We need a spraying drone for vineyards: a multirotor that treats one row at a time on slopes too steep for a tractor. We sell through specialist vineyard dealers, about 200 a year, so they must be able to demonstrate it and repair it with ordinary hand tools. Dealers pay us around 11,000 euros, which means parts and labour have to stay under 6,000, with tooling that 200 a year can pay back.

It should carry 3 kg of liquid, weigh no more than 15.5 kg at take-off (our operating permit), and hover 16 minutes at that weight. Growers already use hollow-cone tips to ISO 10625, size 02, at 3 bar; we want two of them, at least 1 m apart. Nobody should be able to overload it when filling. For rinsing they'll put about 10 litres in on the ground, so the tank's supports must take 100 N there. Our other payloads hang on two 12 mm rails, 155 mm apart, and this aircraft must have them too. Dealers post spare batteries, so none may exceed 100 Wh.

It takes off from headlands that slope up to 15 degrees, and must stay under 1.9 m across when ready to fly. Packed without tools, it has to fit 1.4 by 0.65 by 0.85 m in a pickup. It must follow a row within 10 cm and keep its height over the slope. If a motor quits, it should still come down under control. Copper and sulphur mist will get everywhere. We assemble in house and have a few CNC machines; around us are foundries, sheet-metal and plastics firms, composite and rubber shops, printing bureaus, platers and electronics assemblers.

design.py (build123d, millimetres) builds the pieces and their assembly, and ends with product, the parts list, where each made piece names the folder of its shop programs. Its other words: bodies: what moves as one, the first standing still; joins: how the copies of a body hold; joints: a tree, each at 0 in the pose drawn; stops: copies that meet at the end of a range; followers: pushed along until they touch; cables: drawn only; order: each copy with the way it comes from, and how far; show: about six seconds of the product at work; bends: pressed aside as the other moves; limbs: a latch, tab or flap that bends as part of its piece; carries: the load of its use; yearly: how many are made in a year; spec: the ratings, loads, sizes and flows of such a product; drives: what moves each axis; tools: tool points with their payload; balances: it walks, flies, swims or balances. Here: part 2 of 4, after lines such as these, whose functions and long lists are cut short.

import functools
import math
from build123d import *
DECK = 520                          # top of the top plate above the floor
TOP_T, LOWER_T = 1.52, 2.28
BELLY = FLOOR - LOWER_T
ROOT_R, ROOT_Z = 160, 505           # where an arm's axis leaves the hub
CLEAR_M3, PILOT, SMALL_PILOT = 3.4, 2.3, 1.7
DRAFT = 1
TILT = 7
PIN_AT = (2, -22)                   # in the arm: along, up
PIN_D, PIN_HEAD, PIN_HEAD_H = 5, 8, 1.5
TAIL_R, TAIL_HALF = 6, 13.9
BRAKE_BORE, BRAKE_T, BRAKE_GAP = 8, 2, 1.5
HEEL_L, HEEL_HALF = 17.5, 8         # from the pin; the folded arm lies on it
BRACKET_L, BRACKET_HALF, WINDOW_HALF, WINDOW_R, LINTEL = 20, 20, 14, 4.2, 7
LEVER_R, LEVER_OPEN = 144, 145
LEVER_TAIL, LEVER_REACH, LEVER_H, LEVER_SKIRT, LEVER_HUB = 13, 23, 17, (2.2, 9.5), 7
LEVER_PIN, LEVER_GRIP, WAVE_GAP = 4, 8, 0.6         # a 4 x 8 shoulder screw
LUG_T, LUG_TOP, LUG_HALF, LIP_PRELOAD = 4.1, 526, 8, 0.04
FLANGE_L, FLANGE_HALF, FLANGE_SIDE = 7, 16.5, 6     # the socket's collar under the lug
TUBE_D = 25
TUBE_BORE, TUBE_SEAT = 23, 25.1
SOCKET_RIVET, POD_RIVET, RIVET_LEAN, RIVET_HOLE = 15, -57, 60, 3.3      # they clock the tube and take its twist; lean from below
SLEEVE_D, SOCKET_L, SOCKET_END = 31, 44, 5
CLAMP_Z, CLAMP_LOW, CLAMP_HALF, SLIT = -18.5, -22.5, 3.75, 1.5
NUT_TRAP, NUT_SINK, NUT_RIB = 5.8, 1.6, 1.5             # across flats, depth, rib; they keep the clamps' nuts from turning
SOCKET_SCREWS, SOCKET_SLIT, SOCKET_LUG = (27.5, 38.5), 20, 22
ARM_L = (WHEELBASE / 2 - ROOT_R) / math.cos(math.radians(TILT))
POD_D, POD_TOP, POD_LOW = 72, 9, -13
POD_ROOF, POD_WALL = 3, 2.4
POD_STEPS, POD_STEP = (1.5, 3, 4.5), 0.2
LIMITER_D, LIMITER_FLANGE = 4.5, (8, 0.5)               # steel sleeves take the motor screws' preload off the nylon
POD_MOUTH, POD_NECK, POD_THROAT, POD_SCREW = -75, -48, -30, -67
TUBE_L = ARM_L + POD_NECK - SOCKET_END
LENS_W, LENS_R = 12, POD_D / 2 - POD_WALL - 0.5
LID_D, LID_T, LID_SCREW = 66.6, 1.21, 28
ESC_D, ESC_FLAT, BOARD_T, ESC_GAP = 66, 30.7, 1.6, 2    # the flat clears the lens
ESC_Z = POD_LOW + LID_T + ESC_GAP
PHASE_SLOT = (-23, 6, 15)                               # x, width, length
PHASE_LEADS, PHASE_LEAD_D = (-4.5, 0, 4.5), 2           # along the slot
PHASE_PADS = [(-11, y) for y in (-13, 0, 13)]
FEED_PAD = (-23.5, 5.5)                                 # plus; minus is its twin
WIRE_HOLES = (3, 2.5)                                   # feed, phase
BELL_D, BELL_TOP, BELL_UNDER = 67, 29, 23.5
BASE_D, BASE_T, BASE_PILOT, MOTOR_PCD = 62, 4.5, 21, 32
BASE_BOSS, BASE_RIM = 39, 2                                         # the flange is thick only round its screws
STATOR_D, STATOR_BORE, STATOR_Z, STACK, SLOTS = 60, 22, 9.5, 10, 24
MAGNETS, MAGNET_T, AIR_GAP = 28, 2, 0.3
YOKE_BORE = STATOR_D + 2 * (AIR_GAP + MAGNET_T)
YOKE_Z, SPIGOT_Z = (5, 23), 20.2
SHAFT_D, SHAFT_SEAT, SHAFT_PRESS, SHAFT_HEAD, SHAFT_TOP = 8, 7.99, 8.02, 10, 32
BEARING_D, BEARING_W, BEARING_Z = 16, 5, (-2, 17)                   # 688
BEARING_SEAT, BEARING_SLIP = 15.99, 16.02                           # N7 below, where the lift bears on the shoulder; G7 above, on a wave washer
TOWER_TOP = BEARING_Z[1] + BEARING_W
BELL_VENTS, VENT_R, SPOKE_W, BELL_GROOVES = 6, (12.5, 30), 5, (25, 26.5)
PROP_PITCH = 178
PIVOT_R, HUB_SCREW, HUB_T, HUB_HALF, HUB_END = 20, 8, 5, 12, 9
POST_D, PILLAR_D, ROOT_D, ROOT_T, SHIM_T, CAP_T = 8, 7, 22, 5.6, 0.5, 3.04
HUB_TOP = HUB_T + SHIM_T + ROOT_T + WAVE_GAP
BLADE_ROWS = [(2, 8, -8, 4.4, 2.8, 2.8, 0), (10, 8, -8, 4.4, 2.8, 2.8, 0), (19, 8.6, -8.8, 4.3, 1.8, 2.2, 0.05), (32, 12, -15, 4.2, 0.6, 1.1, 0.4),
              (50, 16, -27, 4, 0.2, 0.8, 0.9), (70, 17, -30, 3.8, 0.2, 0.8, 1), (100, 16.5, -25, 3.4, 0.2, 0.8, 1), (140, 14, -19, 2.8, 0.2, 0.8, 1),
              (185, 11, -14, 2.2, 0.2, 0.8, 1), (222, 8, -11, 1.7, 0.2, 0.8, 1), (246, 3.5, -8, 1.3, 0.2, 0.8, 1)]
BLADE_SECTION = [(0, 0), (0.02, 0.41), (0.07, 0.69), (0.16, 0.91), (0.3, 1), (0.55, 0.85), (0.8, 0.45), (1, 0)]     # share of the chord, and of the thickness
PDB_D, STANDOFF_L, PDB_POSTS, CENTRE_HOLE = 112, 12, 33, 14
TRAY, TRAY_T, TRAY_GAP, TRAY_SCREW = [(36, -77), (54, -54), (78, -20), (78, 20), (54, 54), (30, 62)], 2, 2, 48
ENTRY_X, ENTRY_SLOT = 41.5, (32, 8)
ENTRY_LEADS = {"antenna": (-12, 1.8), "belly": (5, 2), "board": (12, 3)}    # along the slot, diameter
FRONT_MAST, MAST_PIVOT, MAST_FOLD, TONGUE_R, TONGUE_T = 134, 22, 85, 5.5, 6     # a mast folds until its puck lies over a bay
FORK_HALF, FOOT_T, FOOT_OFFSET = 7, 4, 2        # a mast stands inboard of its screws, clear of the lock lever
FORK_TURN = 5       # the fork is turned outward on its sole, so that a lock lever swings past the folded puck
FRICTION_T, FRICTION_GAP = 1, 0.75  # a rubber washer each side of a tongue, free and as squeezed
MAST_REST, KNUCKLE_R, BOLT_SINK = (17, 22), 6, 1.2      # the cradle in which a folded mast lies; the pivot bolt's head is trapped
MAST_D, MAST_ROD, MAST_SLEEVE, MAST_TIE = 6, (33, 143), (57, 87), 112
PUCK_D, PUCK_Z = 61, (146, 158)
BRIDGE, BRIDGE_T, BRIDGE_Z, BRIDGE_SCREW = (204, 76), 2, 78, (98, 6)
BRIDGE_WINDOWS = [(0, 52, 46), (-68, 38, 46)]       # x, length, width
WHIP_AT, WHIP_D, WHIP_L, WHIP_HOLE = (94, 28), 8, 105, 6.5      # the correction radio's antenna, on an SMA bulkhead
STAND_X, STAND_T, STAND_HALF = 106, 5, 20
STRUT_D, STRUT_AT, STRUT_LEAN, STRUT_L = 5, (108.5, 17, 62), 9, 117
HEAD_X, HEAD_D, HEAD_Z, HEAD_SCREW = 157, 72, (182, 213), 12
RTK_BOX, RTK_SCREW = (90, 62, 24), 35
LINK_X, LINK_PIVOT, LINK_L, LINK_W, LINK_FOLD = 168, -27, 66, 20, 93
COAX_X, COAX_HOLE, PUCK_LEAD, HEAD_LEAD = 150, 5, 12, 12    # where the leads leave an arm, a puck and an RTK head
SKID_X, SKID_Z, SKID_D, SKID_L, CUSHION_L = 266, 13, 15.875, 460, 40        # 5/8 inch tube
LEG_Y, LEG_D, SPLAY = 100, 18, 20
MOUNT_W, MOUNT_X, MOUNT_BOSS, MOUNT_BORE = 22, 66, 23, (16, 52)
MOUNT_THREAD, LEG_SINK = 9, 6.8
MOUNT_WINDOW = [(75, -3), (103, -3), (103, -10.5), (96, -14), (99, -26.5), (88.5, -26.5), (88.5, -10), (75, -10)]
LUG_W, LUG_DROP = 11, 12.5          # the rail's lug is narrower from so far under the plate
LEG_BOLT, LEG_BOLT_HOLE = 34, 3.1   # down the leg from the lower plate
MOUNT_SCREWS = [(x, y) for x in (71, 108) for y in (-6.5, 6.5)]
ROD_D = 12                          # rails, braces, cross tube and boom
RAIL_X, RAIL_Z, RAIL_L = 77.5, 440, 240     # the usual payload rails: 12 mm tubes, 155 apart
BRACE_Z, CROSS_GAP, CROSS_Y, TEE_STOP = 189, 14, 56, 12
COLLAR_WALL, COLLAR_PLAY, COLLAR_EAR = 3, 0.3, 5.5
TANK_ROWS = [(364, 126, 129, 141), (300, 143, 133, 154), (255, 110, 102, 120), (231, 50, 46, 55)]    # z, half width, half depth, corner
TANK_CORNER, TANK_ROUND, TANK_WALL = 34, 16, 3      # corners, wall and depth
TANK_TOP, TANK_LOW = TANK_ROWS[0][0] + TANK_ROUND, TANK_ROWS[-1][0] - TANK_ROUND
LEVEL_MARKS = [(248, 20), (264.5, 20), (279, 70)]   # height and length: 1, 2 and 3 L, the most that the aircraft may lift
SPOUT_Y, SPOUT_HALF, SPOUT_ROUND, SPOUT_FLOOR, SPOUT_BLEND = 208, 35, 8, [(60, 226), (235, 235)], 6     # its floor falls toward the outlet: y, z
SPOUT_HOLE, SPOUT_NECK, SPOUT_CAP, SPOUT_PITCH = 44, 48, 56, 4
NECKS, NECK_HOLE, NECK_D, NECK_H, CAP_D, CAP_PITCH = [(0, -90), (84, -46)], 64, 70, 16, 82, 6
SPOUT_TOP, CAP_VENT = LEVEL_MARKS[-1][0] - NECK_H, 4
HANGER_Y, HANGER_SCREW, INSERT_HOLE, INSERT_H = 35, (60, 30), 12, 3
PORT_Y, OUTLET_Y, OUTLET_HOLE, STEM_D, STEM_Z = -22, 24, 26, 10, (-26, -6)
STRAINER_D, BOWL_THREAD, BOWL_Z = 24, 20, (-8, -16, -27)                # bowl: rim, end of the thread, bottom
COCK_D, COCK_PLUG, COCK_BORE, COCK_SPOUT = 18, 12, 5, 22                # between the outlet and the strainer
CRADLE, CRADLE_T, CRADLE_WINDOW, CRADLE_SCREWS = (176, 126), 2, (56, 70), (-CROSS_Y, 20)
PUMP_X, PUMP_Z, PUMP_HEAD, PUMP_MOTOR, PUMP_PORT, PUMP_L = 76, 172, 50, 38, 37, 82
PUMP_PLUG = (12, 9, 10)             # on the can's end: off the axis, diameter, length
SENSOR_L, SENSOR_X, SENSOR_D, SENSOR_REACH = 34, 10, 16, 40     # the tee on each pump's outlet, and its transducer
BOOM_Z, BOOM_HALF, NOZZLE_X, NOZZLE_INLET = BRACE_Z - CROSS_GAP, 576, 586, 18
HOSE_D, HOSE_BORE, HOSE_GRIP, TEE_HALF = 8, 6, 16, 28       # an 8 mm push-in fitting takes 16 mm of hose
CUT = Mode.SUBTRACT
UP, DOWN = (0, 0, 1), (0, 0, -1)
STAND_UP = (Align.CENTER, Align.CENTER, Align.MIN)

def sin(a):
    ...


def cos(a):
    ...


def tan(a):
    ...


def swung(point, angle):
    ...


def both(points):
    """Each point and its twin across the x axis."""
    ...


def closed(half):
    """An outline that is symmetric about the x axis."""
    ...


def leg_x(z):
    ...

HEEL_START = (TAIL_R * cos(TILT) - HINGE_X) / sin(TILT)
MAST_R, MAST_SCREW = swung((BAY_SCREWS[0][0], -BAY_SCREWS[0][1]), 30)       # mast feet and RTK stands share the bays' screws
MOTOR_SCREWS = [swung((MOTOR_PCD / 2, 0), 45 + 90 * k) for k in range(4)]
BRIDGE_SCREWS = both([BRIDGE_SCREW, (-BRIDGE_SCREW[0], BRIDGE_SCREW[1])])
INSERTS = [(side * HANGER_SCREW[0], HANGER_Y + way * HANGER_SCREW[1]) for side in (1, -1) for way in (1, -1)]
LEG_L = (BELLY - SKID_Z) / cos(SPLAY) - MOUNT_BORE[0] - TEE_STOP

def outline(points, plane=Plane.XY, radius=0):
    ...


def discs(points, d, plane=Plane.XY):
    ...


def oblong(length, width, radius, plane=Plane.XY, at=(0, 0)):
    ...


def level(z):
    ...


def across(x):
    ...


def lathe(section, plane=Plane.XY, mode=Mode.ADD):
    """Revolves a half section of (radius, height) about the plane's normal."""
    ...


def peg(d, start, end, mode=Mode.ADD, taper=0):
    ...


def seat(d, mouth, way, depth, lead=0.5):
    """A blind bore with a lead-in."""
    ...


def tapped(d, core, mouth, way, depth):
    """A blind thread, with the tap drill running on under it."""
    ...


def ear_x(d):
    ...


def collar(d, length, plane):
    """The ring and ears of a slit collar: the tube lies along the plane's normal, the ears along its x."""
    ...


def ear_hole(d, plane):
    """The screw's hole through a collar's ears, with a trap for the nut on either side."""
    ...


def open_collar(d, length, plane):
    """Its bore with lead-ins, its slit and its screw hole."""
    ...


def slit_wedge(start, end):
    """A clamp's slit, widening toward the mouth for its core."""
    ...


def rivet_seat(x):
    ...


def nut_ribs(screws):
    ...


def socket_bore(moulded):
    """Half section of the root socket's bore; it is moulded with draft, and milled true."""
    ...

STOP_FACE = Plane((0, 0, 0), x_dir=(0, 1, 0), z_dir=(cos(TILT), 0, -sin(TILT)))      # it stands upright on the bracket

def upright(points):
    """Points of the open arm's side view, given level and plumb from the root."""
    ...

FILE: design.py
def socket_collar():
    """The faceted collar at the root, and on it the lug, whose face is round about the lever's pivot."""
    top, lug, pivot = DECK + LEVER_SKIRT[0] - 0.4 - ROOT_Z, LUG_TOP - ROOT_Z, LEVER_R - ROOT_R
    with BuildPart() as collar:
        extrude(upright([(-2, top - 2), (LUG_T + 2, top - 2), (LUG_T + 2, lug), (-2, lug)]), amount=LUG_HALF, taper=0.6, both=True)
        ends = [swung((pivot, z), -TILT) for z in (0, lug)]
        peg(2 * (LUG_T - pivot), *[(x, 0, z) for x, z in ends], Mode.INTERSECT)
        extrude(upright([(-2, 0), (FLANGE_L, 0), (FLANGE_L, top), (-2, top)]), amount=FLANGE_HALF, taper=0.6, both=True)
        for side in (1, -1):
            facet = [(side * (LUG_HALF + 0.5), top), (side * FLANGE_HALF, top), (side * FLANGE_HALF, FLANGE_SIDE)]
            extrude(outline(facet, STOP_FACE), amount=FLANGE_L, both=True, mode=CUT)
    return collar.part


def make_root_socket(moulded=False):
    """The pin's eye is cored small, then drilled and reamed."""
    x, z = PIN_AT
    heel, under = x + HEEL_L, z - TAIL_R
    with BuildPart() as socket:
        peg(SLEEVE_D, (-4, 0, 0), (SOCKET_L, 0, 0))
        add(socket_collar())
        split(bisect_by=STOP_FACE)
        extrude(discs([PIN_AT], 2 * TAIL_R, Plane.XZ), amount=WINDOW_HALF - BRAKE_GAP, taper=0.6, both=True)
        extrude(discs([PIN_AT], BRAKE_BORE + 0.2, Plane.XZ), amount=TAIL_HALF, both=True)
        web = [(x, -13), (x, under + 1), (heel, under + 1), (SOCKET_LUG + 2, CLAMP_LOW), (SOCKET_LUG + 2, -13)]
        extrude(outline(web, Plane.XZ), amount=2.2, both=True)
        sole = [(x + 1, under), (x + HEEL_START, under), (heel, under - (HEEL_L - HEEL_START) * tan(TILT)), (heel, under + 2.6), (x + 1, under + 2.6)]
        extrude(outline(sole, Plane.XZ), amount=HEEL_HALF, taper=0.55, both=True)
        extrude(oblong(3.4, 12, 0, Plane.XZ, (x, z + 8)), amount=10, taper=DRAFT, both=True)
        extrude(outline([(SOCKET_LUG, -13), (SOCKET_LUG, CLAMP_LOW), (SOCKET_L, CLAMP_LOW), (SOCKET_L, -13)], Plane.XZ), amount=CLAMP_HALF, taper=DRAFT, both=True)
        for along in nut_ribs(SOCKET_SCREWS):
            extrude(oblong(NUT_RIB, 8, 0, Plane.XZ, (along, CLAMP_Z + 0.5)), amount=CLAMP_HALF + NUT_SINK, taper=DRAFT)
        lathe(socket_bore(moulded), across(0), CUT)
        extrude(slit_wedge(SOCKET_SLIT, SOCKET_L), amount=-30, mode=CUT)
        for side in (1, -1):
            peg(PIN_D - 0.5 if moulded else PIN_D, (x, side * TAIL_HALF, z), (x, 0, z), CUT, taper=0.5 if moulded else 0)
            peg(PIN_D + 0.8, (x, side * TAIL_HALF, z), (x, side * (TAIL_HALF - 0.7), z), CUT, taper=45)
        extrude(discs([(s, CLAMP_Z) for s in SOCKET_SCREWS], CLEAR_M3, Plane.XZ), amount=CLAMP_HALF, both=True, mode=CUT)
        if not moulded:
            peg(RIVET_HOLE, (SOCKET_RIVET, 0, 0), rivet_seat(SOCKET_RIVET), CUT)
    return socket.part


def pod_room():
    """The inside of the pod, which opens downward."""
    r, roof = POD_D / 2 - POD_WALL, POD_TOP - POD_ROOF
    with BuildPart() as room:
        lathe([(0, POD_LOW), (r, POD_LOW), (r - (roof - POD_LOW) * tan(DRAFT), roof), (0, roof)])
        fillet(room.edges().group_by(Axis.Z)[-1], 1)
    return room.part


def pod_passage(moulded):
    """The tube's seat and the leads' way into the pod; the seat is moulded with draft, and milled true."""
    r = TUBE_SEAT / 2
    wall = [(r - 0.45, POD_NECK), (r - 0.15, POD_MOUTH + 0.65)] if moulded else [(r, POD_NECK), (r, POD_MOUTH + 0.5)]
    with BuildPart() as passage:
        lathe([(0, POD_NECK), *wall, (r + 0.5, POD_MOUTH), (0, POD_MOUTH)], across(0))
        with BuildSketch(across(POD_NECK)):
            Circle(TUBE_BORE / 2)
        with BuildSketch(across(POD_THROAT)):
            Ellipse(10.8, 4.8)
        loft()
    return passage.part


def pod_body():
    r = POD_D / 2
    with BuildPart() as pod:
        steps = [(r - z * tan(DRAFT) - (k + j) * POD_STEP, z + j * POD_STEP) for k, z in enumerate(POD_STEPS) for j in (0, 1)]
        lathe([(0, POD_LOW), (r + POD_LOW * tan(DRAFT), POD_LOW), (r, 0), *steps, (r - POD_TOP * tan(DRAFT) - len(POD_STEPS) * POD_STEP, POD_TOP), (0, POD_TOP)])
        fillet(pod.edges().group_by(Axis.Z)[-1], 3)
        peg(SLEEVE_D, (POD_MOUTH, 0, 0), (POD_NECK, 0, 0))
        with BuildSketch(across(POD_NECK)):
            Circle(SLEEVE_D / 2)
        with BuildSketch(across(POD_THROAT)):
            Ellipse(14.4, 8.4)
        loft()
        lug = [oblong(length, 2 * half, 0, level(z), (POD_MOUTH + length / 2, 0))
               for z, length, half in ((-12, 26, CLAMP_HALF + 0.07), (CLAMP_LOW, 15, CLAMP_HALF - 0.04))]
        loft(lug)
        for x in nut_ribs([POD_SCREW]):
            extrude(oblong(NUT_RIB, 2 * NUT_SINK, 0, level(-13), (x, -CLAMP_HALF)), amount=CLAMP_LOW + 13.5, taper=0.6)
    return pod.part


def make_motor_pod(moulded=False):
    roof = POD_TOP - POD_ROOF
    with BuildPart() as pod:
        add(pod_body())
        add(pod_room(), mode=CUT)
        for x, y in both([(0, LID_SCREW)]):
            peg(5.6, (x, y, roof), (x, y, ESC_Z + BOARD_T), taper=0.5)
            extrude(oblong(1.6, 5, 0, level(roof), (x, y + math.copysign(4, y))), amount=ESC_Z + BOARD_T + 1 - roof, taper=0.5)
            peg(SMALL_PILOT, (x, y, ESC_Z + BOARD_T), (x, y, 0), CUT)
        add(pod_passage(moulded), mode=CUT)
        extrude(slit_wedge(POD_NECK - 0.5, POD_MOUTH), amount=-30, mode=CUT)
        with BuildSketch(level(roof)):
            Circle(BASE_PILOT / 2 + 0.1)
            with Locations(*MOTOR_SCREWS):
                Circle(LIMITER_D / 2)
            with Locations((PHASE_SLOT[0], 0)):
                SlotOverall(PHASE_SLOT[2], PHASE_SLOT[1], rotation=90)
        extrude(amount=POD_ROOF, mode=CUT)
        extrude(oblong(8, LENS_W + 0.6, 0, level(POD_LOW), (POD_D / 2 - 1, 0)), amount=-POD_LOW, taper=DRAFT, mode=CUT)
        if not moulded:
            extrude(discs([(POD_SCREW, CLAMP_Z)], CLEAR_M3, Plane.XZ), amount=CLAMP_HALF + 1, both=True, mode=CUT)
            peg(RIVET_HOLE, (POD_RIVET, 0, 0), rivet_seat(POD_RIVET), CUT)
    return pod.part


def make_lamp_lens():
    """Fills the notch in the pod's rim; its flange lies inside the wall, on the lid."""
    outer, inner = POD_D / 2 - 0.1, LENS_R
    with BuildPart() as lens:
        lathe([(inner, POD_LOW + LID_T), (inner + 0.4, POD_LOW + LID_T), (inner + 0.4, POD_LOW), (outer - 0.1, POD_LOW), (outer, -0.1), (inner, -0.1)])
        extrude(oblong(LENS_W, -POD_LOW, 0, across(inner - 2), (0, POD_LOW / 2)), amount=6, mode=Mode.INTERSECT)
        with BuildSketch(level(POD_LOW + LID_T)):
            Circle(inner + 0.1)
            Circle(inner - 1.1, mode=CUT)
            with Locations((inner, 0)):
                Rectangle(8, LENS_W + 4, mode=Mode.INTERSECT)
        extrude(amount=-POD_LOW - LID_T - 0.1)
    return lens.part


LID_VENTS = [(x, y) for x in (8, 14, 20) for y in (-9, 9)]


def make_pod_lid():
    """Also the speed controller's heat sink."""
    with BuildPart() as lid:
        with BuildSketch():
            Circle(LID_D / 2)
            with Locations(*both([(0, LID_SCREW)])):
                Circle(1.25, mode=CUT)
            with Locations(*LID_VENTS):
                SlotOverall(12, 2.4, rotation=90, mode=CUT)
        extrude(amount=LID_T)
    return lid.part


def make_speed_controller():
    with BuildPart() as board:
        Cylinder(ESC_D / 2, BOARD_T, align=STAND_UP)
        split(bisect_by=across(ESC_FLAT), keep=Keep.BOTTOM)
        extrude(discs(both([(0, LID_SCREW)]), 2.4), amount=BOARD_T, mode=CUT)
        for points, d in zip((both([FEED_PAD]), PHASE_PADS), WIRE_HOLES):
            extrude(discs(points, d), amount=BOARD_T, mode=CUT)
    return board.part


def make_thermal_pad():
    """As the lid squeezes it, by a fifth."""
    with BuildPart() as pad:
        extrude(oblong(14, 44, 1, at=(-3, 0)), amount=ESC_GAP)
    return pad.part


def make_phase_grommet():
    """Plugs the slot in pod and motor base, and closes round each phase lead"""
    _, width, length = PHASE_SLOT
    with BuildPart() as grommet:
        for more, amount in ((0.5, POD_ROOF + BASE_RIM), (2, -1)):
            with BuildSketch():
                SlotOverall(length + more, width + more, rotation=90)
            extrude(amount=amount)
        extrude(discs([(0, y) for y in PHASE_LEADS], PHASE_LEAD_D), amount=POD_ROOF + BASE_RIM, both=True, mode=CUT)
    return grommet.part


def make_limiter():
    r, (flange, t) = LIMITER_D / 2 + 0.025, LIMITER_FLANGE
    with BuildPart() as limiter:
        lathe([(1.6, -t), (flange / 2, -t), (flange / 2, 0), (r, 0), (r, POD_ROOF - 0.3), (r - 0.3, POD_ROOF), (1.6, POD_ROOF)])
    return limiter.part


def make_cable_grip():
    """A split rubber bush in the tube's root, which takes the pull off the arm's leads"""
    with BuildPart() as grip:
        with BuildSketch(across(0)):
            Circle(TUBE_BORE / 2 + 0.3)
            SlotOverall(6.8, 3.4, mode=CUT)
            SlotOverall(9.2, 2.2, rotation=90, mode=CUT)
        extrude(amount=6)
    return grip.part


def make_belly_grommet():
    r = CENTRE_HOLE / 2
    with BuildPart() as grommet:
        lathe([(r - 1.2, -1), (r + 1.5, -1), (r + 1.5, 0), (r + 0.2, 0), (r + 0.2, LOWER_T), (r + 1.5, LOWER_T), (r + 1.5, LOWER_T + 1), (r - 1.2, LOWER_T + 1)])
    return grommet.part


def make_entry_grommet():
    """Plugs a slot in the tray, and closes round each of three leads"""
    length, width = ENTRY_SLOT
    with BuildPart() as grommet:
        for more, z, amount in ((1, 0, TRAY_T), (3, 0, -1), (3, TRAY_T, 1)):
            with BuildSketch(level(z)):
                SlotOverall(length + more, width + more, rotation=90)
            extrude(amount=amount)
        for y, d in ENTRY_LEADS.values():
            peg(d, (0, y, -1), (0, y, TRAY_T + 1), CUT)
    return grommet.part


def make_coax_grommet():
    with BuildPart() as grommet:
        lathe([(1, -1), (4, -1), (4, 0), (COAX_HOLE / 2 + 0.1, 0), (COAX_HOLE / 2 + 0.1, 2), (1, 2)])
    return grommet.part


def make_link_clamp():
    """Bonded round the arm; its ears are the antenna's fork."""
    with BuildPart() as clamp:
        peg(TUBE_D + 5, (-LINK_W / 2, 0, 0), (LINK_W / 2, 0, 0))
        with BuildSketch(Plane.XZ):
            with Locations((0, LINK_PIVOT + 4)):
                SlotOverall(20, 12, rotation=90)
        extrude(amount=FORK_HALF, both=True)
        extrude(oblong(14, 20, 0, Plane.XZ, (0, -TUBE_D / 2 - 12.6)), amount=TONGUE_T / 2 + FRICTION_GAP, both=True, mode=CUT)
        for side in (1, -1):
            seat(TUBE_D + COLLAR_PLAY, (side * LINK_W / 2, 0, 0), (-side, 0, 0), LINK_W / 2)
        extrude(discs([(0, LINK_PIVOT)], 3.2, Plane.XZ), amount=FORK_HALF, both=True, mode=CUT)
    return clamp.part


def make_link_antenna():
    with BuildPart() as antenna:
        extrude(oblong(11, 16, 5.4, Plane.XZ, (0, -2.5)), amount=TONGUE_T / 2, both=True)
        extrude(oblong(LINK_W, 9, 3, level(-9)), amount=9 - LINK_L)
        extrude(discs([(0, 0)], 3.2, Plane.XZ), amount=TONGUE_T, both=True, mode=CUT)
    return antenna.part


# Motor and propeller

BASE_OUTSIDE = [(BASE_PILOT / 2 - 0.4, BEARING_Z[0]), (BASE_PILOT / 2, BEARING_Z[0] + 0.4), (BASE_PILOT / 2, 0), (BASE_D / 2, 0), (BASE_D / 2, BASE_RIM - 0.5),
                (BASE_D / 2 - 0.5, BASE_RIM), (BASE_BOSS / 2, BASE_RIM), (BASE_BOSS / 2, BASE_T),
                (13, BASE_T), (13, STATOR_Z), (STATOR_BORE / 2 - 0.02, STATOR_Z), (STATOR_BORE / 2 - 0.02, TOWER_TOP - 0.5), (STATOR_BORE / 2 - 0.52, TOWER_TOP)]
BASE_WAIST = 14


def make_motor_base():
    with BuildPart() as base:
        lathe([(BASE_WAIST / 2, BEARING_Z[0]), *BASE_OUTSIDE, (BASE_WAIST / 2, TOWER_TOP)])
        seat(BEARING_SEAT, (0, 0, BEARING_Z[0]), UP, BEARING_W, 0.4)
        seat(BEARING_SLIP, (0, 0, TOWER_TOP), DOWN, BEARING_W + WAVE_GAP, 0.4)
        with BuildSketch():
            with Locations(*MOTOR_SCREWS):
                Circle(1.5)
            with PolarLocations(-PHASE_SLOT[0], 4):     # one passes the phase leads, the others save weight
                SlotOverall(PHASE_SLOT[2], PHASE_SLOT[1], rotation=90)
        extrude(amount=BASE_T, mode=CUT)
    return base.part


def make_stator():
    with BuildPart() as stator:
        with BuildSketch(level(STATOR_Z)):
            Circle(STATOR_D / 2)
            Circle(STATOR_D / 2 - 1.2, mode=CUT)
            with PolarLocations(STATOR_D / 2, SLOTS, 180 / SLOTS):
                Rectangle(4, 1.6, mode=CUT)
            Circle(19)
            Circle(STATOR_BORE / 2, mode=CUT)
            with PolarLocations(23.5, SLOTS):
                Rectangle(11, 2.2)
        extrude(amount=STACK)
        with PolarLocations(24, SLOTS):
            with Locations((0, 0, STATOR_Z + STACK / 2)):
                Box(8.4, 4.6, STACK + 4.4)
    return stator.part


def make_magnet_ring():
    with BuildPart() as ring:
        lathe([(YOKE_BORE / 2, YOKE_Z[0]), (BELL_D / 2, YOKE_Z[0]), (BELL_D / 2, YOKE_Z[1]), (YOKE_BORE / 2, YOKE_Z[1])])
        with BuildSketch(level(STATOR_Z - 0.5)):
            with PolarLocations(YOKE_BORE / 2 - MAGNET_T / 2 + 0.05, MAGNETS):
                Rectangle(MAGNET_T + 0.1, 5.6)
        extrude(amount=STACK + 1)
    return ring.part


def bell_vents():
    with BuildSketch() as vents:
        Circle(VENT_R[1])
        Circle(VENT_R[0], mode=CUT)
        with PolarLocations(VENT_R[1] / 2, BELL_VENTS, 30):
            Rectangle(VENT_R[1] + 2, SPOKE_W, mode=CUT)
        fillet(vents.vertices(), 2.6)
    return vents.sketch


BELL_SPIGOT, BELL_ROOM, BELL_GROOVE, BELL_LEAD = YOKE_BORE - 0.04, 61, (0.5, 0.4), 0.3


def make_motor_bell():
    r, s, (wide, deep) = BELL_D / 2, BELL_SPIGOT / 2, BELL_GROOVE
    with BuildPart() as bell:
        lathe([(0, BELL_UNDER), (BELL_ROOM / 2, BELL_UNDER), (BELL_ROOM / 2, SPIGOT_Z), (s - 0.4, SPIGOT_Z), (s, SPIGOT_Z + 0.4), (s, YOKE_Z[1]),
               (r, YOKE_Z[1]), (r, BELL_TOP - 1), (r - 1, BELL_TOP), (0, BELL_TOP)])
        for z in BELL_GROOVES:
            lathe([(r - deep, z), (r, z), (r, z + wide), (r - deep, z + wide)], mode=CUT)
        for z, way in ((BELL_UNDER, UP), (BELL_TOP, DOWN)):
            seat(SHAFT_D, (0, 0, z), way, 3, BELL_LEAD)
        extrude(level(BELL_UNDER) * bell_vents(), amount=BELL_TOP - BELL_UNDER, mode=CUT)
        extrude(discs(both([(0, HUB_SCREW)]), 3, level(BELL_UNDER)), amount=BELL_TOP - BELL_UNDER, mode=CUT)
    return bell.part


SHAFT_LOW, SHAFT_THREAD = BEARING_Z[0] + 0.5, 9


def make_motor_shaft():
    """Its head holds the bell against the thrust; the end screw clamps bell, spacers and inner rings under it."""
    r, p, head = SHAFT_SEAT / 2, SHAFT_PRESS / 2, SHAFT_HEAD / 2
    with BuildPart() as shaft:
        lathe([(0, SHAFT_LOW), (r - 0.4, SHAFT_LOW), (r, SHAFT_LOW + 0.4), (r, BELL_UNDER), (p, BELL_UNDER), (p, BELL_TOP),
               (head, BELL_TOP), (head, SHAFT_TOP - 0.5), (head - 0.5, SHAFT_TOP), (0, SHAFT_TOP)])
        tapped(5, 4.2, (0, 0, SHAFT_LOW), UP, SHAFT_THREAD)
    return shaft.part


def hub_plan():
    with BuildSketch() as plan:
        Circle(HUB_HALF)
        with Locations((PIVOT_R, 0), (-PIVOT_R, 0)):
            Circle(HUB_END)
        lean = math.degrees(math.asin((HUB_HALF - HUB_END) / PIVOT_R))
        near, far = (HUB_HALF * sin(lean), HUB_HALF * cos(lean)), (PIVOT_R + HUB_END * sin(lean), HUB_END * cos(lean))
        Polygon(*closed([(-far[0], far[1]), (-near[0], near[1]), near, far]), align=None)
    return plan.sketch


POSTS, PILLARS = [(PIVOT_R, 0), (-PIVOT_R, 0)], both([(0, HUB_SCREW)])
HUB_PILOT, HUB_PILOT_DEPTH, HUB_BORE = SHAFT_HEAD + 0.08, 3.5, 7.8


def make_propeller_hub():
    with BuildPart() as hub:
        extrude(hub_plan(), amount=HUB_T)
        for x, y in POSTS:
            lathe([(0, HUB_T), (POST_D / 2, HUB_T), (POST_D / 2, HUB_TOP - 0.3), (POST_D / 2 - 0.3, HUB_TOP), (0, HUB_TOP)], Plane((x, y, 0)))
        extrude(discs(PILLARS, PILLAR_D), amount=HUB_TOP)
        extrude(discs(POSTS, 3), amount=HUB_TOP, mode=CUT)
        extrude(discs(PILLARS, CLEAR_M3), amount=HUB_TOP, mode=CUT)
        seat(HUB_PILOT, (0, 0, 0), UP, HUB_PILOT_DEPTH, 0.4)
        extrude(discs([(0, 0)], HUB_BORE), amount=HUB_T, mode=CUT)
    return hub.part


def make_propeller_cap():
    with BuildPart() as cap:
        extrude(hub_plan(), amount=CAP_T)
        extrude(discs(POSTS + PILLARS, CLEAR_M3), amount=CAP_T, mode=CUT)
        extrude(discs([(0, 0)], 7), amount=CAP_T, mode=CUT)
    return cap.part


def aerofoil(row):
    """Points of one blade section, from the leading edge back: (y, mean height, half thickness)."""
    station, lead, trail, thick, nose, tail, share = row
    slope = share * PROP_PITCH / (2 * math.pi * (station + PIVOT_R))
    points = []
    for u, full in BLADE_SECTION:
        y, land = lead + (trail - lead) * u, nose + (tail - nose) * u
        camber = share * 0.14 * (lead - trail) * u * (1 - u)
        points.append((y, y * slope + camber, (land + (thick - land) * full) / 2))
    return points


@functools.cache
def make_blade():
    """Turns anticlockwise, seen from above."""
    knots = [math.sqrt(u) for u, _ in BLADE_SECTION]    # spaced so, the nose is round
    with BuildPart() as blade:
        for row in BLADE_ROWS:
            points = aerofoil(row)
            with BuildSketch(across(row[0])):
                with BuildLine():
                    back = Edge.make_spline([Vector(y, z + t) for y, z, t in points], parameters=knots)
                    face = Edge.make_spline([Vector(y, z - t) for y, z, t in reversed(points)], parameters=[1 - k for k in reversed(knots)])
                    add([back, face])
                    Line(back @ 1, face @ 0)
                    Line(face @ 1, back @ 0)
                make_face()
        loft()
        Cylinder(ROOT_D / 2, ROOT_T)
        Cylinder(POST_D / 2 + 0.1, ROOT_T, mode=CUT)
    return blade.part


def make_left_blade():
    with BuildPart() as blade:
        add(make_blade())
        mirror(about=Plane.XZ, mode=Mode.REPLACE)
    return blade.part


# Masts and RTK bridge

def make_mast_foot():
    """The mast stands against the fork's back and folds toward +x, onto its sill and into the cradle. The thumb nut draws the free cheek in."""
    sill, gap = MAST_PIVOT + (FORK_HALF * cos(MAST_FOLD) - TONGUE_R) / sin(MAST_FOLD), TONGUE_T / 2 + FRICTION_GAP
    back, (near, far) = -MAST_SCREW - 4.5, MAST_REST
    sole, toe = Plane(Pos(0, -FOOT_OFFSET) * Rot(0, 0, FORK_TURN)), far - 0.5
    with BuildPart() as foot:
        extrude(oblong(toe - back, 2 * (FORK_HALF - FOOT_OFFSET), 4, sole, ((toe + back) / 2, 0)), amount=FOOT_T)
        extrude(oblong(far - near, 2 * FORK_HALF, 1, at=((far + near) / 2, 0)), amount=MAST_PIVOT - 2)
        peg(2 * KNUCKLE_R + 0.6, (0, 0, MAST_PIVOT), (30 * sin(MAST_FOLD), 0, MAST_PIVOT + 30 * cos(MAST_FOLD)), CUT)
        with BuildSketch(Plane.XZ):
            Rectangle(2 * FORK_HALF, MAST_PIVOT, align=(Align.CENTER, Align.MIN))
            with Locations((0, MAST_PIVOT)):
                Circle(FORK_HALF)
        extrude(amount=FORK_HALF, both=True)
        low = MAST_PIVOT - TONGUE_R - 0.4
        slot = [(-TONGUE_R, low), (3, low), (3, sill - 0.4), (FORK_HALF, sill), (FORK_HALF, 30), (-TONGUE_R, 30)]
        extrude(outline(slot, Plane.XZ), amount=gap, both=True, mode=CUT)
        extrude(oblong(2 * FORK_HALF, 1, 0, level(FOOT_T + 4), (0, gap - 0.5)), amount=30, mode=CUT)
        extrude(discs([(0, MAST_PIVOT)], 3.2, Plane.XZ), amount=FORK_HALF, both=True, mode=CUT)
        with BuildSketch(Plane.XZ.offset(FORK_HALF)):
            with Locations((0, MAST_PIVOT)):
                RegularPolygon(NUT_TRAP / 2, 6, major_radius=False)
        extrude(amount=-BOLT_SINK, mode=CUT)
        extrude(discs([(side * MAST_SCREW, 0) for side in (1, -1)], CLEAR_M3, sole), amount=FOOT_T, mode=CUT)
    return foot.part

def make_right_mast_foot():
    with BuildPart() as foot:
        add(make_mast_foot())
        mirror(about=Plane.YZ, mode=Mode.REPLACE)
    return foot.part


def make_mast_knuckle():
    with BuildPart() as knuckle:
        with BuildSketch(Plane.XZ):
            with Locations((0, MAST_PIVOT)):
                Circle(TONGUE_R)
                Rectangle(2 * TONGUE_R, 8, align=(Align.CENTER, Align.MIN))
                Circle(1.6, mode=CUT)
        extrude(amount=TONGUE_T / 2, both=True)
        low = MAST_PIVOT + FORK_HALF + 0.5
        lathe([(0, low), (KNUCKLE_R, low), (KNUCKLE_R, MAST_ROD[0] + 10), (4.6, MAST_ROD[0] + 18), (0, MAST_ROD[0] + 18)])
        seat(MAST_D + COLLAR_PLAY, (0, 0, MAST_ROD[0] + 18), DOWN, 18, 0.3)
    return knuckle.part


def make_puck_seat():
    r, z = PUCK_D / 2, PUCK_Z[0]
    with BuildPart() as dish:
        lathe([(0, z - 14), (4.6, z - 14), (5, z - 4), (9, z - 2), (r - 2, z - 2), (r - 1.6, z - 3), (r - 0.6, z - 3), (r, z), (0, z)])
        seat(MAST_D + COLLAR_PLAY, (0, 0, z - 14), UP, MAST_ROD[1] - z + 14, 0.3)
        peg(3.4, (0, PUCK_LEAD, z), (0, PUCK_LEAD, z - 4), CUT)
    return dish.part


def make_puck():
    r, (low, top) = PUCK_D / 2, PUCK_Z
    with BuildPart() as puck:
        with BuildSketch(Plane.XZ):
            with BuildLine():
                Polyline((0, top), (0, low), (r, low), (r - 0.5, low + 5), (r - 3, low + 8))
                TangentArc((0, top), (r - 3, low + 8), tangent=(1, 0))
            make_face()
        revolve(axis=Axis.Z)
    return puck.part


def strut(side, along):
    x, y, z = STRUT_AT
    return x + along * sin(STRUT_LEAN), side * y, z + along * cos(STRUT_LEAN)


STRUT_WAY = (sin(STRUT_LEAN), 0, cos(STRUT_LEAN))


def make_rtk_stand():
    with BuildPart() as stand:
        with BuildSketch(across(STAND_X)):
            Polygon((-14, 0), (14, 0), (STAND_HALF, BRIDGE_Z - 16), (STAND_HALF, BRIDGE_Z), (-STAND_HALF, BRIDGE_Z), (-STAND_HALF, BRIDGE_Z - 16), align=None)
            with Locations((0, 40)):
                SlotOverall(48, 16, rotation=90, mode=CUT)
        extrude(amount=STAND_T)
        extrude(oblong(14, 28, 2, at=(STAND_X + 7, 0)), amount=FOOT_T)
        extrude(outline([(STAND_X + STAND_T, FOOT_T), (STAND_X + 14, FOOT_T), (STAND_X + STAND_T, 15)], Plane.XZ), amount=1.5, both=True)
        extrude(oblong(14, 20, 2, level(BRIDGE_Z), (STAND_X - 5, 0)), amount=-8)
        for side in (1, -1):
            peg(STRUT_D + 4, strut(side, -3), strut(side, 18))
            seat(STRUT_D + COLLAR_PLAY, strut(side, 18), -Vector(STRUT_WAY), 18, 0.3)
        extrude(discs(both([(MAST_R, MAST_SCREW)]), CLEAR_M3), amount=FOOT_T, mode=CUT)
        extrude(discs(both([BRIDGE_SCREW]), PILOT, level(BRIDGE_Z)), amount=-8, mode=CUT)
    return stand.part


BRIDGE_HOLES = BRIDGE_SCREWS + [(RTK_SCREW, 0), (-RTK_SCREW, 0)]


def make_bridge_plate():
    with BuildPart() as plate:
        extrude(oblong(BRIDGE[0] + 2, BRIDGE[1], 12), amount=BRIDGE_T)
        extrude(discs(BRIDGE_HOLES, CLEAR_M3), amount=BRIDGE_T, mode=CUT)
        extrude(discs([WHIP_AT], WHIP_HOLE), amount=BRIDGE_T, mode=CUT)
        for x, length, width in BRIDGE_WINDOWS:
            extrude(oblong(length, width, 8, at=(x, 0)), amount=BRIDGE_T, mode=CUT)
    return plate.part


SMA_D, SMA_PITCH, SMA_L = 6.35, 25.4 / 36, 9        # 1/4-36 UNS


def make_whip():
    with BuildPart() as whip:
        lathe([(SMA_D / 2, 0), (WHIP_D / 2 + 1, 0), (WHIP_D / 2 + 1, 20), (WHIP_D / 2, 24), (WHIP_D / 2 - 1, WHIP_L), (0, WHIP_L), (0, SMA_L), (SMA_D / 2, SMA_L)])
        fillet(whip.edges().group_by(Axis.Z)[-1], 2)
    return whip.part


def make_whip_socket():
    """A bulkhead socket on its lead, up through the bridge plate; its nut isn't drawn"""
    with BuildPart() as socket:
        with BuildSketch():
            RegularPolygon(4, 6, major_radius=False)
        extrude(amount=-2)
        peg(SMA_D, (0, 0, 0), (0, 0, SMA_L))
        peg(4, (0, 0, 0), (0, 0, -8))
    return socket.part


def make_head_seat():
    x = strut(1, STRUT_L)[0]
    with BuildPart() as shelf:
        with BuildSketch(level(HEAD_Z[0])):
            Polygon(*closed([(x - 5, STRUT_AT[1] + 5), (x + 6, STRUT_AT[1] + 5), (HEAD_X + 6, HEAD_SCREW + 5)]), align=None)
            fillet(vertices(), 3)
            with Locations(*both([(HEAD_X, HEAD_SCREW)])):
                Circle(CLEAR_M3 / 2, mode=CUT)
            with Locations((HEAD_X - HEAD_LEAD, 0)):
                Circle(6, mode=CUT)
        extrude(amount=-FOOT_T)
        for side in (1, -1):
            peg(STRUT_D + 4, strut(side, STRUT_L - 14), strut(side, STRUT_L + 2.8))
            seat(STRUT_D + COLLAR_PLAY, strut(side, STRUT_L - 14), STRUT_WAY, 14, 0.3)
    return shelf.part


def make_rtk_head():
    high = HEAD_Z[1] - HEAD_Z[0]
    with BuildPart() as head:
        lathe([(0, 0), (HEAD_D / 2 - 3, 0), (HEAD_D / 2 + 1, 3), (HEAD_D / 2 + 1, 7), (HEAD_D / 2 - 1, 8), (HEAD_D / 2 - 3, high), (0, high)])
        fillet(head.edges().group_by(Axis.Z)[-1], 12)
        peg(8, (-HEAD_LEAD, 0, 0), (-HEAD_LEAD, 0, -10))
        extrude(discs(both([(0, HEAD_SCREW)]), 3), amount=7, mode=CUT)
    return head.part


def make_module(size, taps=()):
    """A cased electronic unit, standing on z = 0, with any tapped holes in its top."""
    with BuildPart() as module:
        extrude(oblong(size[0], size[1], 3), amount=size[2])
        chamfer(module.edges().group_by(Axis.Z)[-1], 1)
        if taps:
            extrude(discs(taps, 3, level(size[2])), amount=-8, mode=CUT)
    return module.part


# Landing gear

def down_leg(along, out=0):
    """A point of the leg mount, by its distance down the leg from the lower plate and out from the leg's axis."""
    return leg_x(BELLY) + along * sin(SPLAY) + out * cos(SPLAY), -along * cos(SPLAY) + out * sin(SPLAY)


def mount_side():
    half, low = MOUNT_BOSS / 2, RAIL_Z - BELLY - 9.5
    crotch = down_leg((-low - half * sin(SPLAY)) / cos(SPLAY), -half)
    with BuildSketch() as side:
        Polygon((MOUNT_X, 0), (MOUNT_X, low), crotch, down_leg(MOUNT_BORE[1], -half), down_leg(MOUNT_BORE[1], half), down_leg(half * tan(SPLAY), half), align=None)
        fillet(side.vertices().sort_by_distance((MOUNT_X, low, 0))[0], 9)
        fillet(side.vertices().sort_by_distance((*crotch, 0))[0], 6)
    return side.sketch


def mount_window():
    return outline(MOUNT_WINDOW, Plane.XZ, 3.4)


def lug_relief(side):
    half, start = MOUNT_BOSS / 2, MOUNT_X - 12
    corner, end = down_leg((LUG_DROP - half * sin(SPLAY)) / cos(SPLAY), -half), down_leg(MOUNT_BORE[1] - 10, -half)
    return outline([(start, -LUG_DROP), corner, end, (start, end[1])], Plane.XZ.offset(-side * MOUNT_W / 2), 6)


LEG_SEAT, RAIL_SEAT = LEG_D + 0.1, ROD_D + 0.1      # a leg slides in and is bolted; a rail is glued


def make_leg_mount():
    x, z = down_leg(MOUNT_BORE[1])
    with BuildPart() as mount:
        extrude(Plane.XZ * mount_side(), amount=MOUNT_W / 2, both=True)
        extrude(mount_window(), amount=MOUNT_W / 2, both=True, mode=CUT)
        seat(LEG_SEAT, (x, 0, z), (-sin(SPLAY), 0, cos(SPLAY)), MOUNT_BORE[1] - MOUNT_BORE[0])
        for side in (1, -1):
            extrude(lug_relief(side), amount=side * (MOUNT_W - LUG_W) / 2, mode=CUT)
            seat(RAIL_SEAT, (RAIL_X, side * LUG_W / 2, RAIL_Z - BELLY), (0, -side, 0), LUG_W / 2)
        for x, y in MOUNT_SCREWS:
            tapped(3, 2.5, (x, y, 0), DOWN, MOUNT_THREAD)
        extrude(discs([down_leg(LEG_BOLT)], LEG_BOLT_HOLE, Plane.XZ), amount=MOUNT_W / 2, both=True, mode=CUT)
    return mount.part


def make_tube(d, bore, length):
    with BuildPart() as tube:
        lathe([(bore / 2, 0), (d / 2, 0), (d / 2, length), (bore / 2, length)])
    return tube.part


def make_leg():
    with BuildPart() as leg:
        add(make_tube(LEG_D, LEG_D - 2, LEG_L))
        extrude(discs([(0, LEG_L + MOUNT_BORE[0] - LEG_BOLT)], LEG_BOLT_HOLE + 0.1, Plane.YZ), amount=LEG_D, both=True, mode=CUT)
    return leg.part


def make_arm_tube():
    """Along z, with its underside toward +x."""
    with BuildPart() as tube:
        add(make_tube(TUBE_D, TUBE_BORE, TUBE_L))
        for along in (SOCKET_RIVET - SOCKET_END, ARM_L + POD_RIVET - SOCKET_END):
            peg(RIVET_HOLE, (0, 0, along), (*swung((TUBE_D, 0), RIVET_LEAN), along), CUT)
    return tube.part


def make_antenna_tube():
    """An arm tube with a way out for the link antenna's lead."""
    with BuildPart() as tube:
        add(make_arm_tube())
        peg(COAX_HOLE, (0, 0, COAX_X - SOCKET_END), (TUBE_D, 0, COAX_X - SOCKET_END), CUT)
    return tube.part


SKID_WALL = 0.9


def make_skid():
    return make_tube(SKID_D, SKID_D - 2 * SKID_WALL, SKID_L)


def make_cushion():
    r = SKID_D / 2 - 0.25       # stretched over the skid
    with BuildPart() as cushion:
        lathe([(0, 5), (SKID_Z, 5), (SKID_Z, 5 - CUSHION_L), (r, 5 - CUSHION_L), (r, 0), (0, 0)])
        fillet([e for e in cushion.edges().filter_by(GeomType.CIRCLE) if e.radius > SKID_Z - 0.1], 3)
    return cushion.part


TEE_REACH, SKID_COLLAR = 30, Plane.XY.rotated((0, 0, -SPLAY))


def make_leg_tee():
    """A collar on the leg, with a socket along -x for the brace."""
    with BuildPart() as tee:
        collar(LEG_D, 24, Plane.XY)
        peg(ROD_D + 5, (0, 0, 0), (-TEE_REACH, 0, 0))
        open_collar(LEG_D, 24, Plane.XY)
        seat(ROD_D + COLLAR_PLAY, (-TEE_REACH, 0, 0), (1, 0, 0), TEE_REACH - TEE_STOP)
    return tee.part


def make_skid_tee():
    """A collar on the skid, with a socket along +y for the leg."""
    with BuildPart() as tee:
        collar(SKID_D, 30, SKID_COLLAR)
        lathe([(0, 0), (10.5, 0), (LEG_D / 2 + 2.6, TEE_STOP), (LEG_D / 2 + 2.6, 40), (0, 40)], Plane((0, 0, 0), z_dir=(0, 1, 0)))
        open_collar(SKID_D, 30, SKID_COLLAR)
        seat(LEG_D + COLLAR_PLAY, (0, 40, 0), (0, -1, 0), 40 - TEE_STOP)
    return tee.part


CROSS_COLLARS = [Plane((0, 0, 0), x_dir=UP, z_dir=(0, 1, 0)), Plane((0, 0, -CROSS_GAP), x_dir=DOWN, z_dir=(1, 0, 0))]


def make_cross_clamp():
    with BuildPart() as clamp:
        for plane in CROSS_COLLARS:
            collar(ROD_D, 16, plane)
        peg(12, (0, 0, -4), (0, 0, 4 - CROSS_GAP))
        for plane in CROSS_COLLARS:
            open_collar(ROD_D, 16, plane)
    return clamp.part


# Spray kit

def rounded(corners, radius):
    with BuildPart() as solid:
        ConvexPolyhedron(corners)
        offset(amount=radius)
    return solid.part


@functools.cache
def tank_skin(inset):
    corners = []
    for z, x, y, corner in TANK_ROWS:
        ends = ((x, (corner - x * cos(TANK_CORNER)) / sin(TANK_CORNER)), ((corner - y * sin(TANK_CORNER)) / cos(TANK_CORNER), y))
        corners += [(sx * px, sy * py, z) for px, py in ends for sx in (1, -1) for sy in (1, -1)]
    spout = [(side * (SPOUT_HALF - SPOUT_ROUND), y, z) for side in (1, -1) for y, floor in SPOUT_FLOOR for z in (floor + SPOUT_ROUND, SPOUT_TOP - SPOUT_ROUND)]
    with BuildPart() as skin:
        add(rounded(corners, TANK_ROUND - inset))
        add(rounded(spout, SPOUT_ROUND - inset))
        fillet(skin.edges(Select.NEW), SPOUT_BLEND + inset)
    return skin.part


def tank_body():
    """The tank from outside, with its level marks on the lower front facet."""
    (high, _, wide, _), (low, _, narrow, _) = TANK_ROWS[1:3]
    lean = math.degrees(math.atan2(wide - narrow, high - low))
    with BuildPart() as body:
        add(tank_skin(0))
        for z, length in LEVEL_MARKS:
            y = narrow + (z - low) * tan(lean) + TANK_ROUND / cos(lean)
            facet = Plane((0, -y, z), x_dir=(1, 0, 0), z_dir=(0, -cos(lean), -sin(lean)))
            extrude(oblong(length, 4, 0, facet.offset(-0.1)), amount=0.8, taper=60)
    return body.part


def make_tank():
    with BuildPart() as tank:
        add(tank_body())
        add(tank_skin(TANK_WALL), mode=CUT)
        extrude(discs(NECKS, NECK_HOLE, level(TANK_TOP)), amount=-2 * TANK_WALL, mode=CUT)
        extrude(discs(INSERTS, INSERT_HOLE, level(TANK_TOP)), amount=-2 * TANK_WALL, mode=CUT)
        extrude(discs([(0, SPOUT_Y)], SPOUT_HOLE, level(SPOUT_TOP)), amount=-2 * TANK_WALL, mode=CUT)
        extrude(discs([(0, OUTLET_Y)], OUTLET_HOLE, level(TANK_LOW)), amount=2 * TANK_WALL, mode=CUT)
    return tank.part


def make_filler_neck(hole=NECK_HOLE, d=NECK_D):
    r, bore = hole / 2, hole / 2 - 3
    with BuildPart() as neck:
        lathe([(bore, -5), (r - 0.5, -5), (r, -4), (r, 0), (d / 2 + 3, 0), (d / 2 + 3, 2), (d / 2, 2), (d / 2, NECK_H), (bore, NECK_H)])
    return neck.part


def flutes(d, count):
    with BuildSketch(level(6)) as sketch:
        with PolarLocations(d / 2 + 1.5, count):
            Circle(3.5)
    return sketch.sketch


def make_filler_cap():
    with BuildPart() as cap:
        lathe([(NECK_D / 2, 3), (CAP_D / 2, 3), (CAP_D / 2 - 0.5, NECK_H + 2), (CAP_D / 2 - 3, NECK_H + 4), (28, NECK_H + 4), (27, NECK_H + 2.5), (7, NECK_H + 2.5),
               (6, NECK_H + 5), (CAP_VENT / 2, NECK_H + 5), (CAP_VENT / 2, NECK_H), (NECK_D / 2, NECK_H)])
        extrude(flutes(CAP_D, 18), amount=NECK_H, mode=CUT)
    return cap.part


def make_spout_cap():
    """It has no vent, for the liquid washes against it."""
    with BuildPart() as cap:
        lathe([(SPOUT_NECK / 2, 3), (SPOUT_CAP / 2, 3), (SPOUT_CAP / 2 - 0.5, NECK_H + 1), (SPOUT_CAP / 2 - 2, NECK_H + 2.5), (0, NECK_H + 2.5), (0, NECK_H),
               (SPOUT_NECK / 2, NECK_H)])
        extrude(flutes(SPOUT_CAP, 12), amount=NECK_H, mode=CUT)
    return cap.part


def make_tank_insert():
    with BuildPart() as insert:
        lathe([(0, -9), (INSERT_HOLE / 2 - 0.5, -9), (INSERT_HOLE / 2, -8), (INSERT_HOLE / 2, 0), (10, 0), (10, INSERT_H), (2.5, INSERT_H), (2.5, -7), (0, -7)])
    return insert.part


def push_fitting(mouth, way, length):
    """The socket that grips a hose, and the bore behind it."""
    seat(HOSE_D, mouth, way, HOSE_GRIP)
    peg(5, mouth, Vector(mouth) + Vector(way) * length, CUT)


def make_tank_outlet():
    """Welding flange and the socket for the cock's stem; it ends flush with the tank's floor, which so runs dry."""
    with BuildPart() as outlet:
        lathe([(0, STEM_Z[0]), (8.5, STEM_Z[0]), (8.5, -14), (13, -8), (13, -3), (18, -3), (18, 0), (OUTLET_HOLE / 2, 0), (OUTLET_HOLE / 2, TANK_WALL), (0, TANK_WALL)])
        seat(STEM_D, (0, 0, STEM_Z[0]), UP, STEM_Z[1] - STEM_Z[0])
        lathe([(0, STEM_Z[1]), (3.5, STEM_Z[1]), (3.5, -4), (10, TANK_WALL), (0, TANK_WALL)], mode=CUT)
    return outlet.part


def make_suction_tee():
    """The strainer's head: its inlet to the rear, and a port to each pump."""
    rim, end, _ = BOWL_Z
    with BuildPart() as tee:
        lathe([(0, end), (BOWL_THREAD / 2, end), (BOWL_THREAD / 2, rim), (STRAINER_D / 2, rim), (STRAINER_D / 2, 9), (STRAINER_D / 2 - 2, 11), (0, 11)])
        ports = [Vector(*swung((1, 0), heading)) for heading in (0, 90, 180)]
        for out in ports:
            peg(13, (0, 0, 0), out * TEE_HALF)
        peg(16, (0, 0, end), (0, 0, 7), CUT)
        for out in ports:
            push_fitting(out * TEE_HALF, -out, TEE_HALF)
    return tee.part


def make_strainer_bowl():
    """It unscrews with its 50 mesh screen, which isn't drawn"""
    r, (rim, end, bottom) = STRAINER_D / 2 + 1, BOWL_Z
    with BuildPart() as bowl:
        lathe([(0, bottom), (r - 3, bottom), (r, bottom + 3), (r, rim), (BOWL_THREAD / 2, rim), (BOWL_THREAD / 2, end), (8, end), (8, bottom + 2), (0, bottom + 2)])
        with BuildSketch(level(bottom)):
            with PolarLocations(r + 1, 8):
                Circle(2)
        extrude(amount=end - bottom, mode=CUT)
    return bowl.part


def make_drain_cock():
    """About its plug: one stem rises into the tank's outlet, one points to -x, into the strainer, and the drain's spout to +x."""
    top, end = TANK_LOW + STEM_Z[1] - PUMP_Z, PORT_Y + TEE_HALF - HOSE_GRIP - OUTLET_Y
    with BuildPart() as cock:
        lathe([(0, -8), (COCK_D / 2, -8), (COCK_D / 2, 9), (STEM_D / 2, 12), (STEM_D / 2, top), (0, top)])
        peg(HOSE_D, (end, 0, 0), (COCK_SPOUT, 0, 0))
        peg(COCK_BORE, (end, 0, 0), (COCK_SPOUT, 0, 0), CUT)
        lathe([(0, -8), (COCK_PLUG / 2, -8), (COCK_PLUG / 2, 7), (3.5, 7), (3.5, top), (0, top)], mode=CUT)
    return cock.part


def make_drain_plug():
    """Its elbow bore joins the tank to the strainer; a quarter turn shuts the tank off, and a half turn drains it."""
    with BuildPart() as plug:
        peg(COCK_PLUG - 0.04, (0, 0, -9), (0, 0, 7))
        extrude(oblong(28, 5, 2, level(-8.4), (-4, 0)), amount=-10)
        peg(COCK_BORE + 1, (0, 0, -COCK_BORE / 2), (0, 0, 7), CUT)
        peg(COCK_BORE, (0, 0, 0), (-COCK_PLUG, 0, 0), CUT)
    return plug.part


HANGER_COLLAR = Plane((RAIL_X, 0, RAIL_Z), x_dir=(1, 0, 0), z_dir=(0, 1, 0))
HANGER_LOW, HANGER_T = TANK_TOP + INSERT_H, 4


def make_tank_hanger():
    x, y = HANGER_SCREW
    with BuildPart() as hanger:
        collar(ROD_D, 24, HANGER_COLLAR)
        with BuildSketch(across(RAIL_X)):
            Polygon((-y - 7, HANGER_LOW), (y + 7, HANGER_LOW), (12, RAIL_Z - 4), (-12, RAIL_Z - 4), align=None)
            Polygon((-21, HANGER_LOW + 9), (21, HANGER_LOW + 9), (5, RAIL_Z - 15), (-5, RAIL_Z - 15), align=None, mode=CUT)
        extrude(amount=2, both=True)
        for side in (1, -1):
            extrude(oblong(RAIL_X - x + 9, 14, 2, level(HANGER_LOW), ((RAIL_X + x - 5) / 2, side * y)), amount=HANGER_T)
        open_collar(ROD_D, 24, HANGER_COLLAR)
        extrude(discs(both([HANGER_SCREW]), 5.5, level(HANGER_LOW)), amount=HANGER_T, mode=CUT)
    return hanger.part


CRADLE_Z = TANK_LOW - CRADLE_T
CRADLE_HOLES = [(side * PUMP_X, y) for side in (1, -1) for y in CRADLE_SCREWS]
SADDLE_COLLAR = Plane((0, -CROSS_Y, BOOM_Z), x_dir=DOWN, z_dir=(1, 0, 0))
CARRIER_COLLAR = Plane((0, CROSS_Y, BRACE_Z + CROSS_GAP - COLLAR_PLAY / 2), x_dir=(0, 1, 0), z_dir=(1, 0, 0))
PUMP_COLLARS = [Plane((0, CRADLE_SCREWS[1], PUMP_Z), x_dir=(0, 0, side), z_dir=(0, side, 0)) for side in (1, -1)]


def make_cradle_plate():
    with BuildPart() as plate:
        extrude(oblong(*CRADLE, 12), amount=CRADLE_T)
        extrude(oblong(*CRADLE_WINDOW, 20, at=(0, OUTLET_Y / 2)), amount=CRADLE_T, mode=CUT)
        extrude(discs(CRADLE_HOLES, CLEAR_M3), amount=CRADLE_T, mode=CUT)
    return plate.part


def pump_half(keep):
    """One half of the clamp round a pump's can, with an ear above and below."""
    with BuildPart() as half:
        for plane in PUMP_COLLARS:
            collar(PUMP_MOTOR, 14, plane)
        for plane in PUMP_COLLARS:
            open_collar(PUMP_MOTOR, 14, plane)
        split(bisect_by=Plane.YZ, keep=keep)
    return half.part


def make_pump_carrier():
    """Clamped on the cross tube; the cradle lies on it. With its cap off, the pump slides outboard from its hose and drops out."""
    y, ear = CRADLE_SCREWS[1], PUMP_Z + ear_x(PUMP_MOTOR) + 4.5
    with BuildPart() as carrier:
        extrude(oblong(12, CROSS_Y - y + 6, 3, level(CRADLE_Z), (0, (CROSS_Y + y) / 2 - 5)), amount=-5)
        collar(ROD_D, 14, CARRIER_COLLAR)
        open_collar(ROD_D, 14, CARRIER_COLLAR)
        add(pump_half(Keep.BOTTOM))
        neck = [(-SLIT / 2, ear - 1), (-SLIT / 2, ear + 0.5), (5, ear + 1), (5, CRADLE_Z), (-6, CRADLE_Z), (-6, ear + 1), (-CLAMP_HALF - NUT_SINK, ear - 1)]
        extrude(outline(neck, Plane.XZ.offset(-y)), amount=5, both=True)
        peg(PILOT, (0, y, CRADLE_Z), (0, y, CRADLE_Z - 8.5), CUT)
    return carrier.part


def make_left_pump_carrier():
    with BuildPart() as carrier:
        add(make_pump_carrier())
        mirror(about=Plane.YZ, mode=Mode.REPLACE)
    return carrier.part


def make_pump_cap():
    return pump_half(Keep.TOP)


def make_boom_saddle():
    """Carries the cradle's front edge on the boom."""
    with BuildPart() as saddle:
        collar(ROD_D, 14, SADDLE_COLLAR)
        peg(10, (0, -CROSS_Y, BOOM_Z), (0, -CROSS_Y, CRADLE_Z))
        extrude(oblong(14, 12, 3, level(CRADLE_Z), (0, -CROSS_Y)), amount=-4)
        open_collar(ROD_D, 14, SADDLE_COLLAR)
        peg(PILOT, (0, -CROSS_Y, CRADLE_Z), (0, -CROSS_Y, CRADLE_Z - 8.5), CUT)
    return saddle.part


def make_pump():
    """Diaphragm head with its two ports at z = 0, and the motor's can along +z, with the plug of its lead."""
    with BuildPart() as pump:
        extrude(oblong(PUMP_HEAD, PUMP_HEAD, 14, level(-14)), amount=30)
        fillet(pump.edges().group_by(Axis.Z)[0], 3)
        lathe([(0, -18), (11, -18), (13, -14), (0, -14)])
        lathe([(0, 16), (PUMP_MOTOR / 2, 16), (PUMP_MOTOR / 2, PUMP_L - 2), (PUMP_MOTOR / 2 - 2, PUMP_L), (7, PUMP_L), (7, PUMP_L + 3), (0, PUMP_L + 3)])
        extrude(discs([swung((24, 0), 45 + 90 * k) for k in range(4)], 5.5, level(-12)), amount=-3.5)
        extrude(discs([(PUMP_PLUG[0], 0)], PUMP_PLUG[1], level(PUMP_L)), amount=PUMP_PLUG[2])
        peg(13, (-PUMP_PORT, 0, 0), (PUMP_PORT, 0, 0))
        for side in (1, -1):
            push_fitting((side * PUMP_PORT, 0, 0), (-side, 0, 0), PUMP_PORT)
        lathe([(0, 6), (9, 6), (9, 14), (2.53, 14), (2.53, 26), (13, 26), (13, 76), (2.53, 76), (2.53, PUMP_L + 3), (0, PUMP_L + 3)], mode=CUT)
    return pump.part


def make_pump_rotor():
    with BuildPart() as rotor:
        lathe([(0, 8), (2.5, 8), (2.5, 26.1), (5, 26.1), (5, 30), (12.5, 30), (12.5, 68), (5, 68), (5, 75.9), (2.5, 75.9), (2.5, PUMP_L + 3), (0, PUMP_L + 3)])
        peg(12, (1.2, 0, 7), (1.2, 0, 13))      # the eccentric
    return rotor.part


def make_pressure_sensor():
    """A tee whose stem plugs into the pump's outlet along -x; the transducer stands along +z."""
    with BuildPart() as sensor:
        peg(HOSE_D, (-HOSE_GRIP, 0, 0), (2, 0, 0))
        peg(13, (2, 0, 0), (SENSOR_L, 0, 0))
        lathe([(0, 0), (5, 0), (5, 9), (SENSOR_D / 2, 9), (SENSOR_D / 2, SENSOR_REACH - 9), (4.5, SENSOR_REACH - 8), (4.5, SENSOR_REACH), (0, SENSOR_REACH)],
              Plane((SENSOR_X, 0, 0)))
        push_fitting((SENSOR_L, 0, 0), (-1, 0, 0), SENSOR_L + HOSE_GRIP)
        peg(3, (SENSOR_X, 0, 0), (SENSOR_X, 0, 9), CUT)
    return sensor.part


HOLDER_COLLAR = Plane((BOOM_HALF - NOZZLE_X - 9, 0, 0), x_dir=(0, -1, 0), z_dir=(1, 0, 0))
NOZZLE_TOP, NOZZLE_STUB = -8, 22


def make_nozzle_holder():
    """Clamped on the boom's end; the nozzle body's square head is screwed into its underside."""
    with BuildPart() as holder:
        collar(ROD_D, 18, HOLDER_COLLAR)
        extrude(oblong(21, 18, 3, level(NOZZLE_TOP - 1), (-1.5, 0)), amount=15)
        peg(ROD_D + COLLAR_PLAY, HOLDER_COLLAR.origin, (BOOM_HALF - NOZZLE_X, 0, 0), CUT)
        seat(ROD_D + COLLAR_PLAY, (BOOM_HALF - NOZZLE_X - 18, 0, 0), (1, 0, 0), 18)
        extrude(oblong(18, SLIT, 0, HOLDER_COLLAR, (9, 0)), amount=9, both=True, mode=CUT)
        ear_hole(ROD_D, HOLDER_COLLAR)
        extrude(oblong(12.3, 12.3, 0, level(NOZZLE_TOP - 1)), amount=7, mode=CUT)
        peg(CLEAR_M3, (0, 0, 6), (0, 0, NOZZLE_TOP), CUT)
    return holder.part


def make_nozzle_body():
    """The hose enters from -x; the anti-drip valve's cap points outboard."""
    with BuildPart() as body:
        extrude(oblong(12, 12, 1, level(-2)), amount=NOZZLE_TOP)
        lathe([(0, -10), (11, -10), (11, -46), (9, -47), (9, -60), (0, -60)])
        peg(13, (0, 0, -NOZZLE_INLET), (-NOZZLE_STUB, 0, -NOZZLE_INLET))
        lathe([(0, 0), (9, 0), (9, 17), (13, 17), (13, 32), (10, 36), (0, 36)], Plane((0, 0, -36), z_dir=(1, 0, 0)))
        push_fitting((-NOZZLE_STUB, 0, -NOZZLE_INLET), (1, 0, 0), NOZZLE_STUB)
        peg(6, (0, 0, -15), (0, 0, -60), CUT)
        peg(3, (0, 0, -2), (0, 0, -10), CUT)
    return body.part
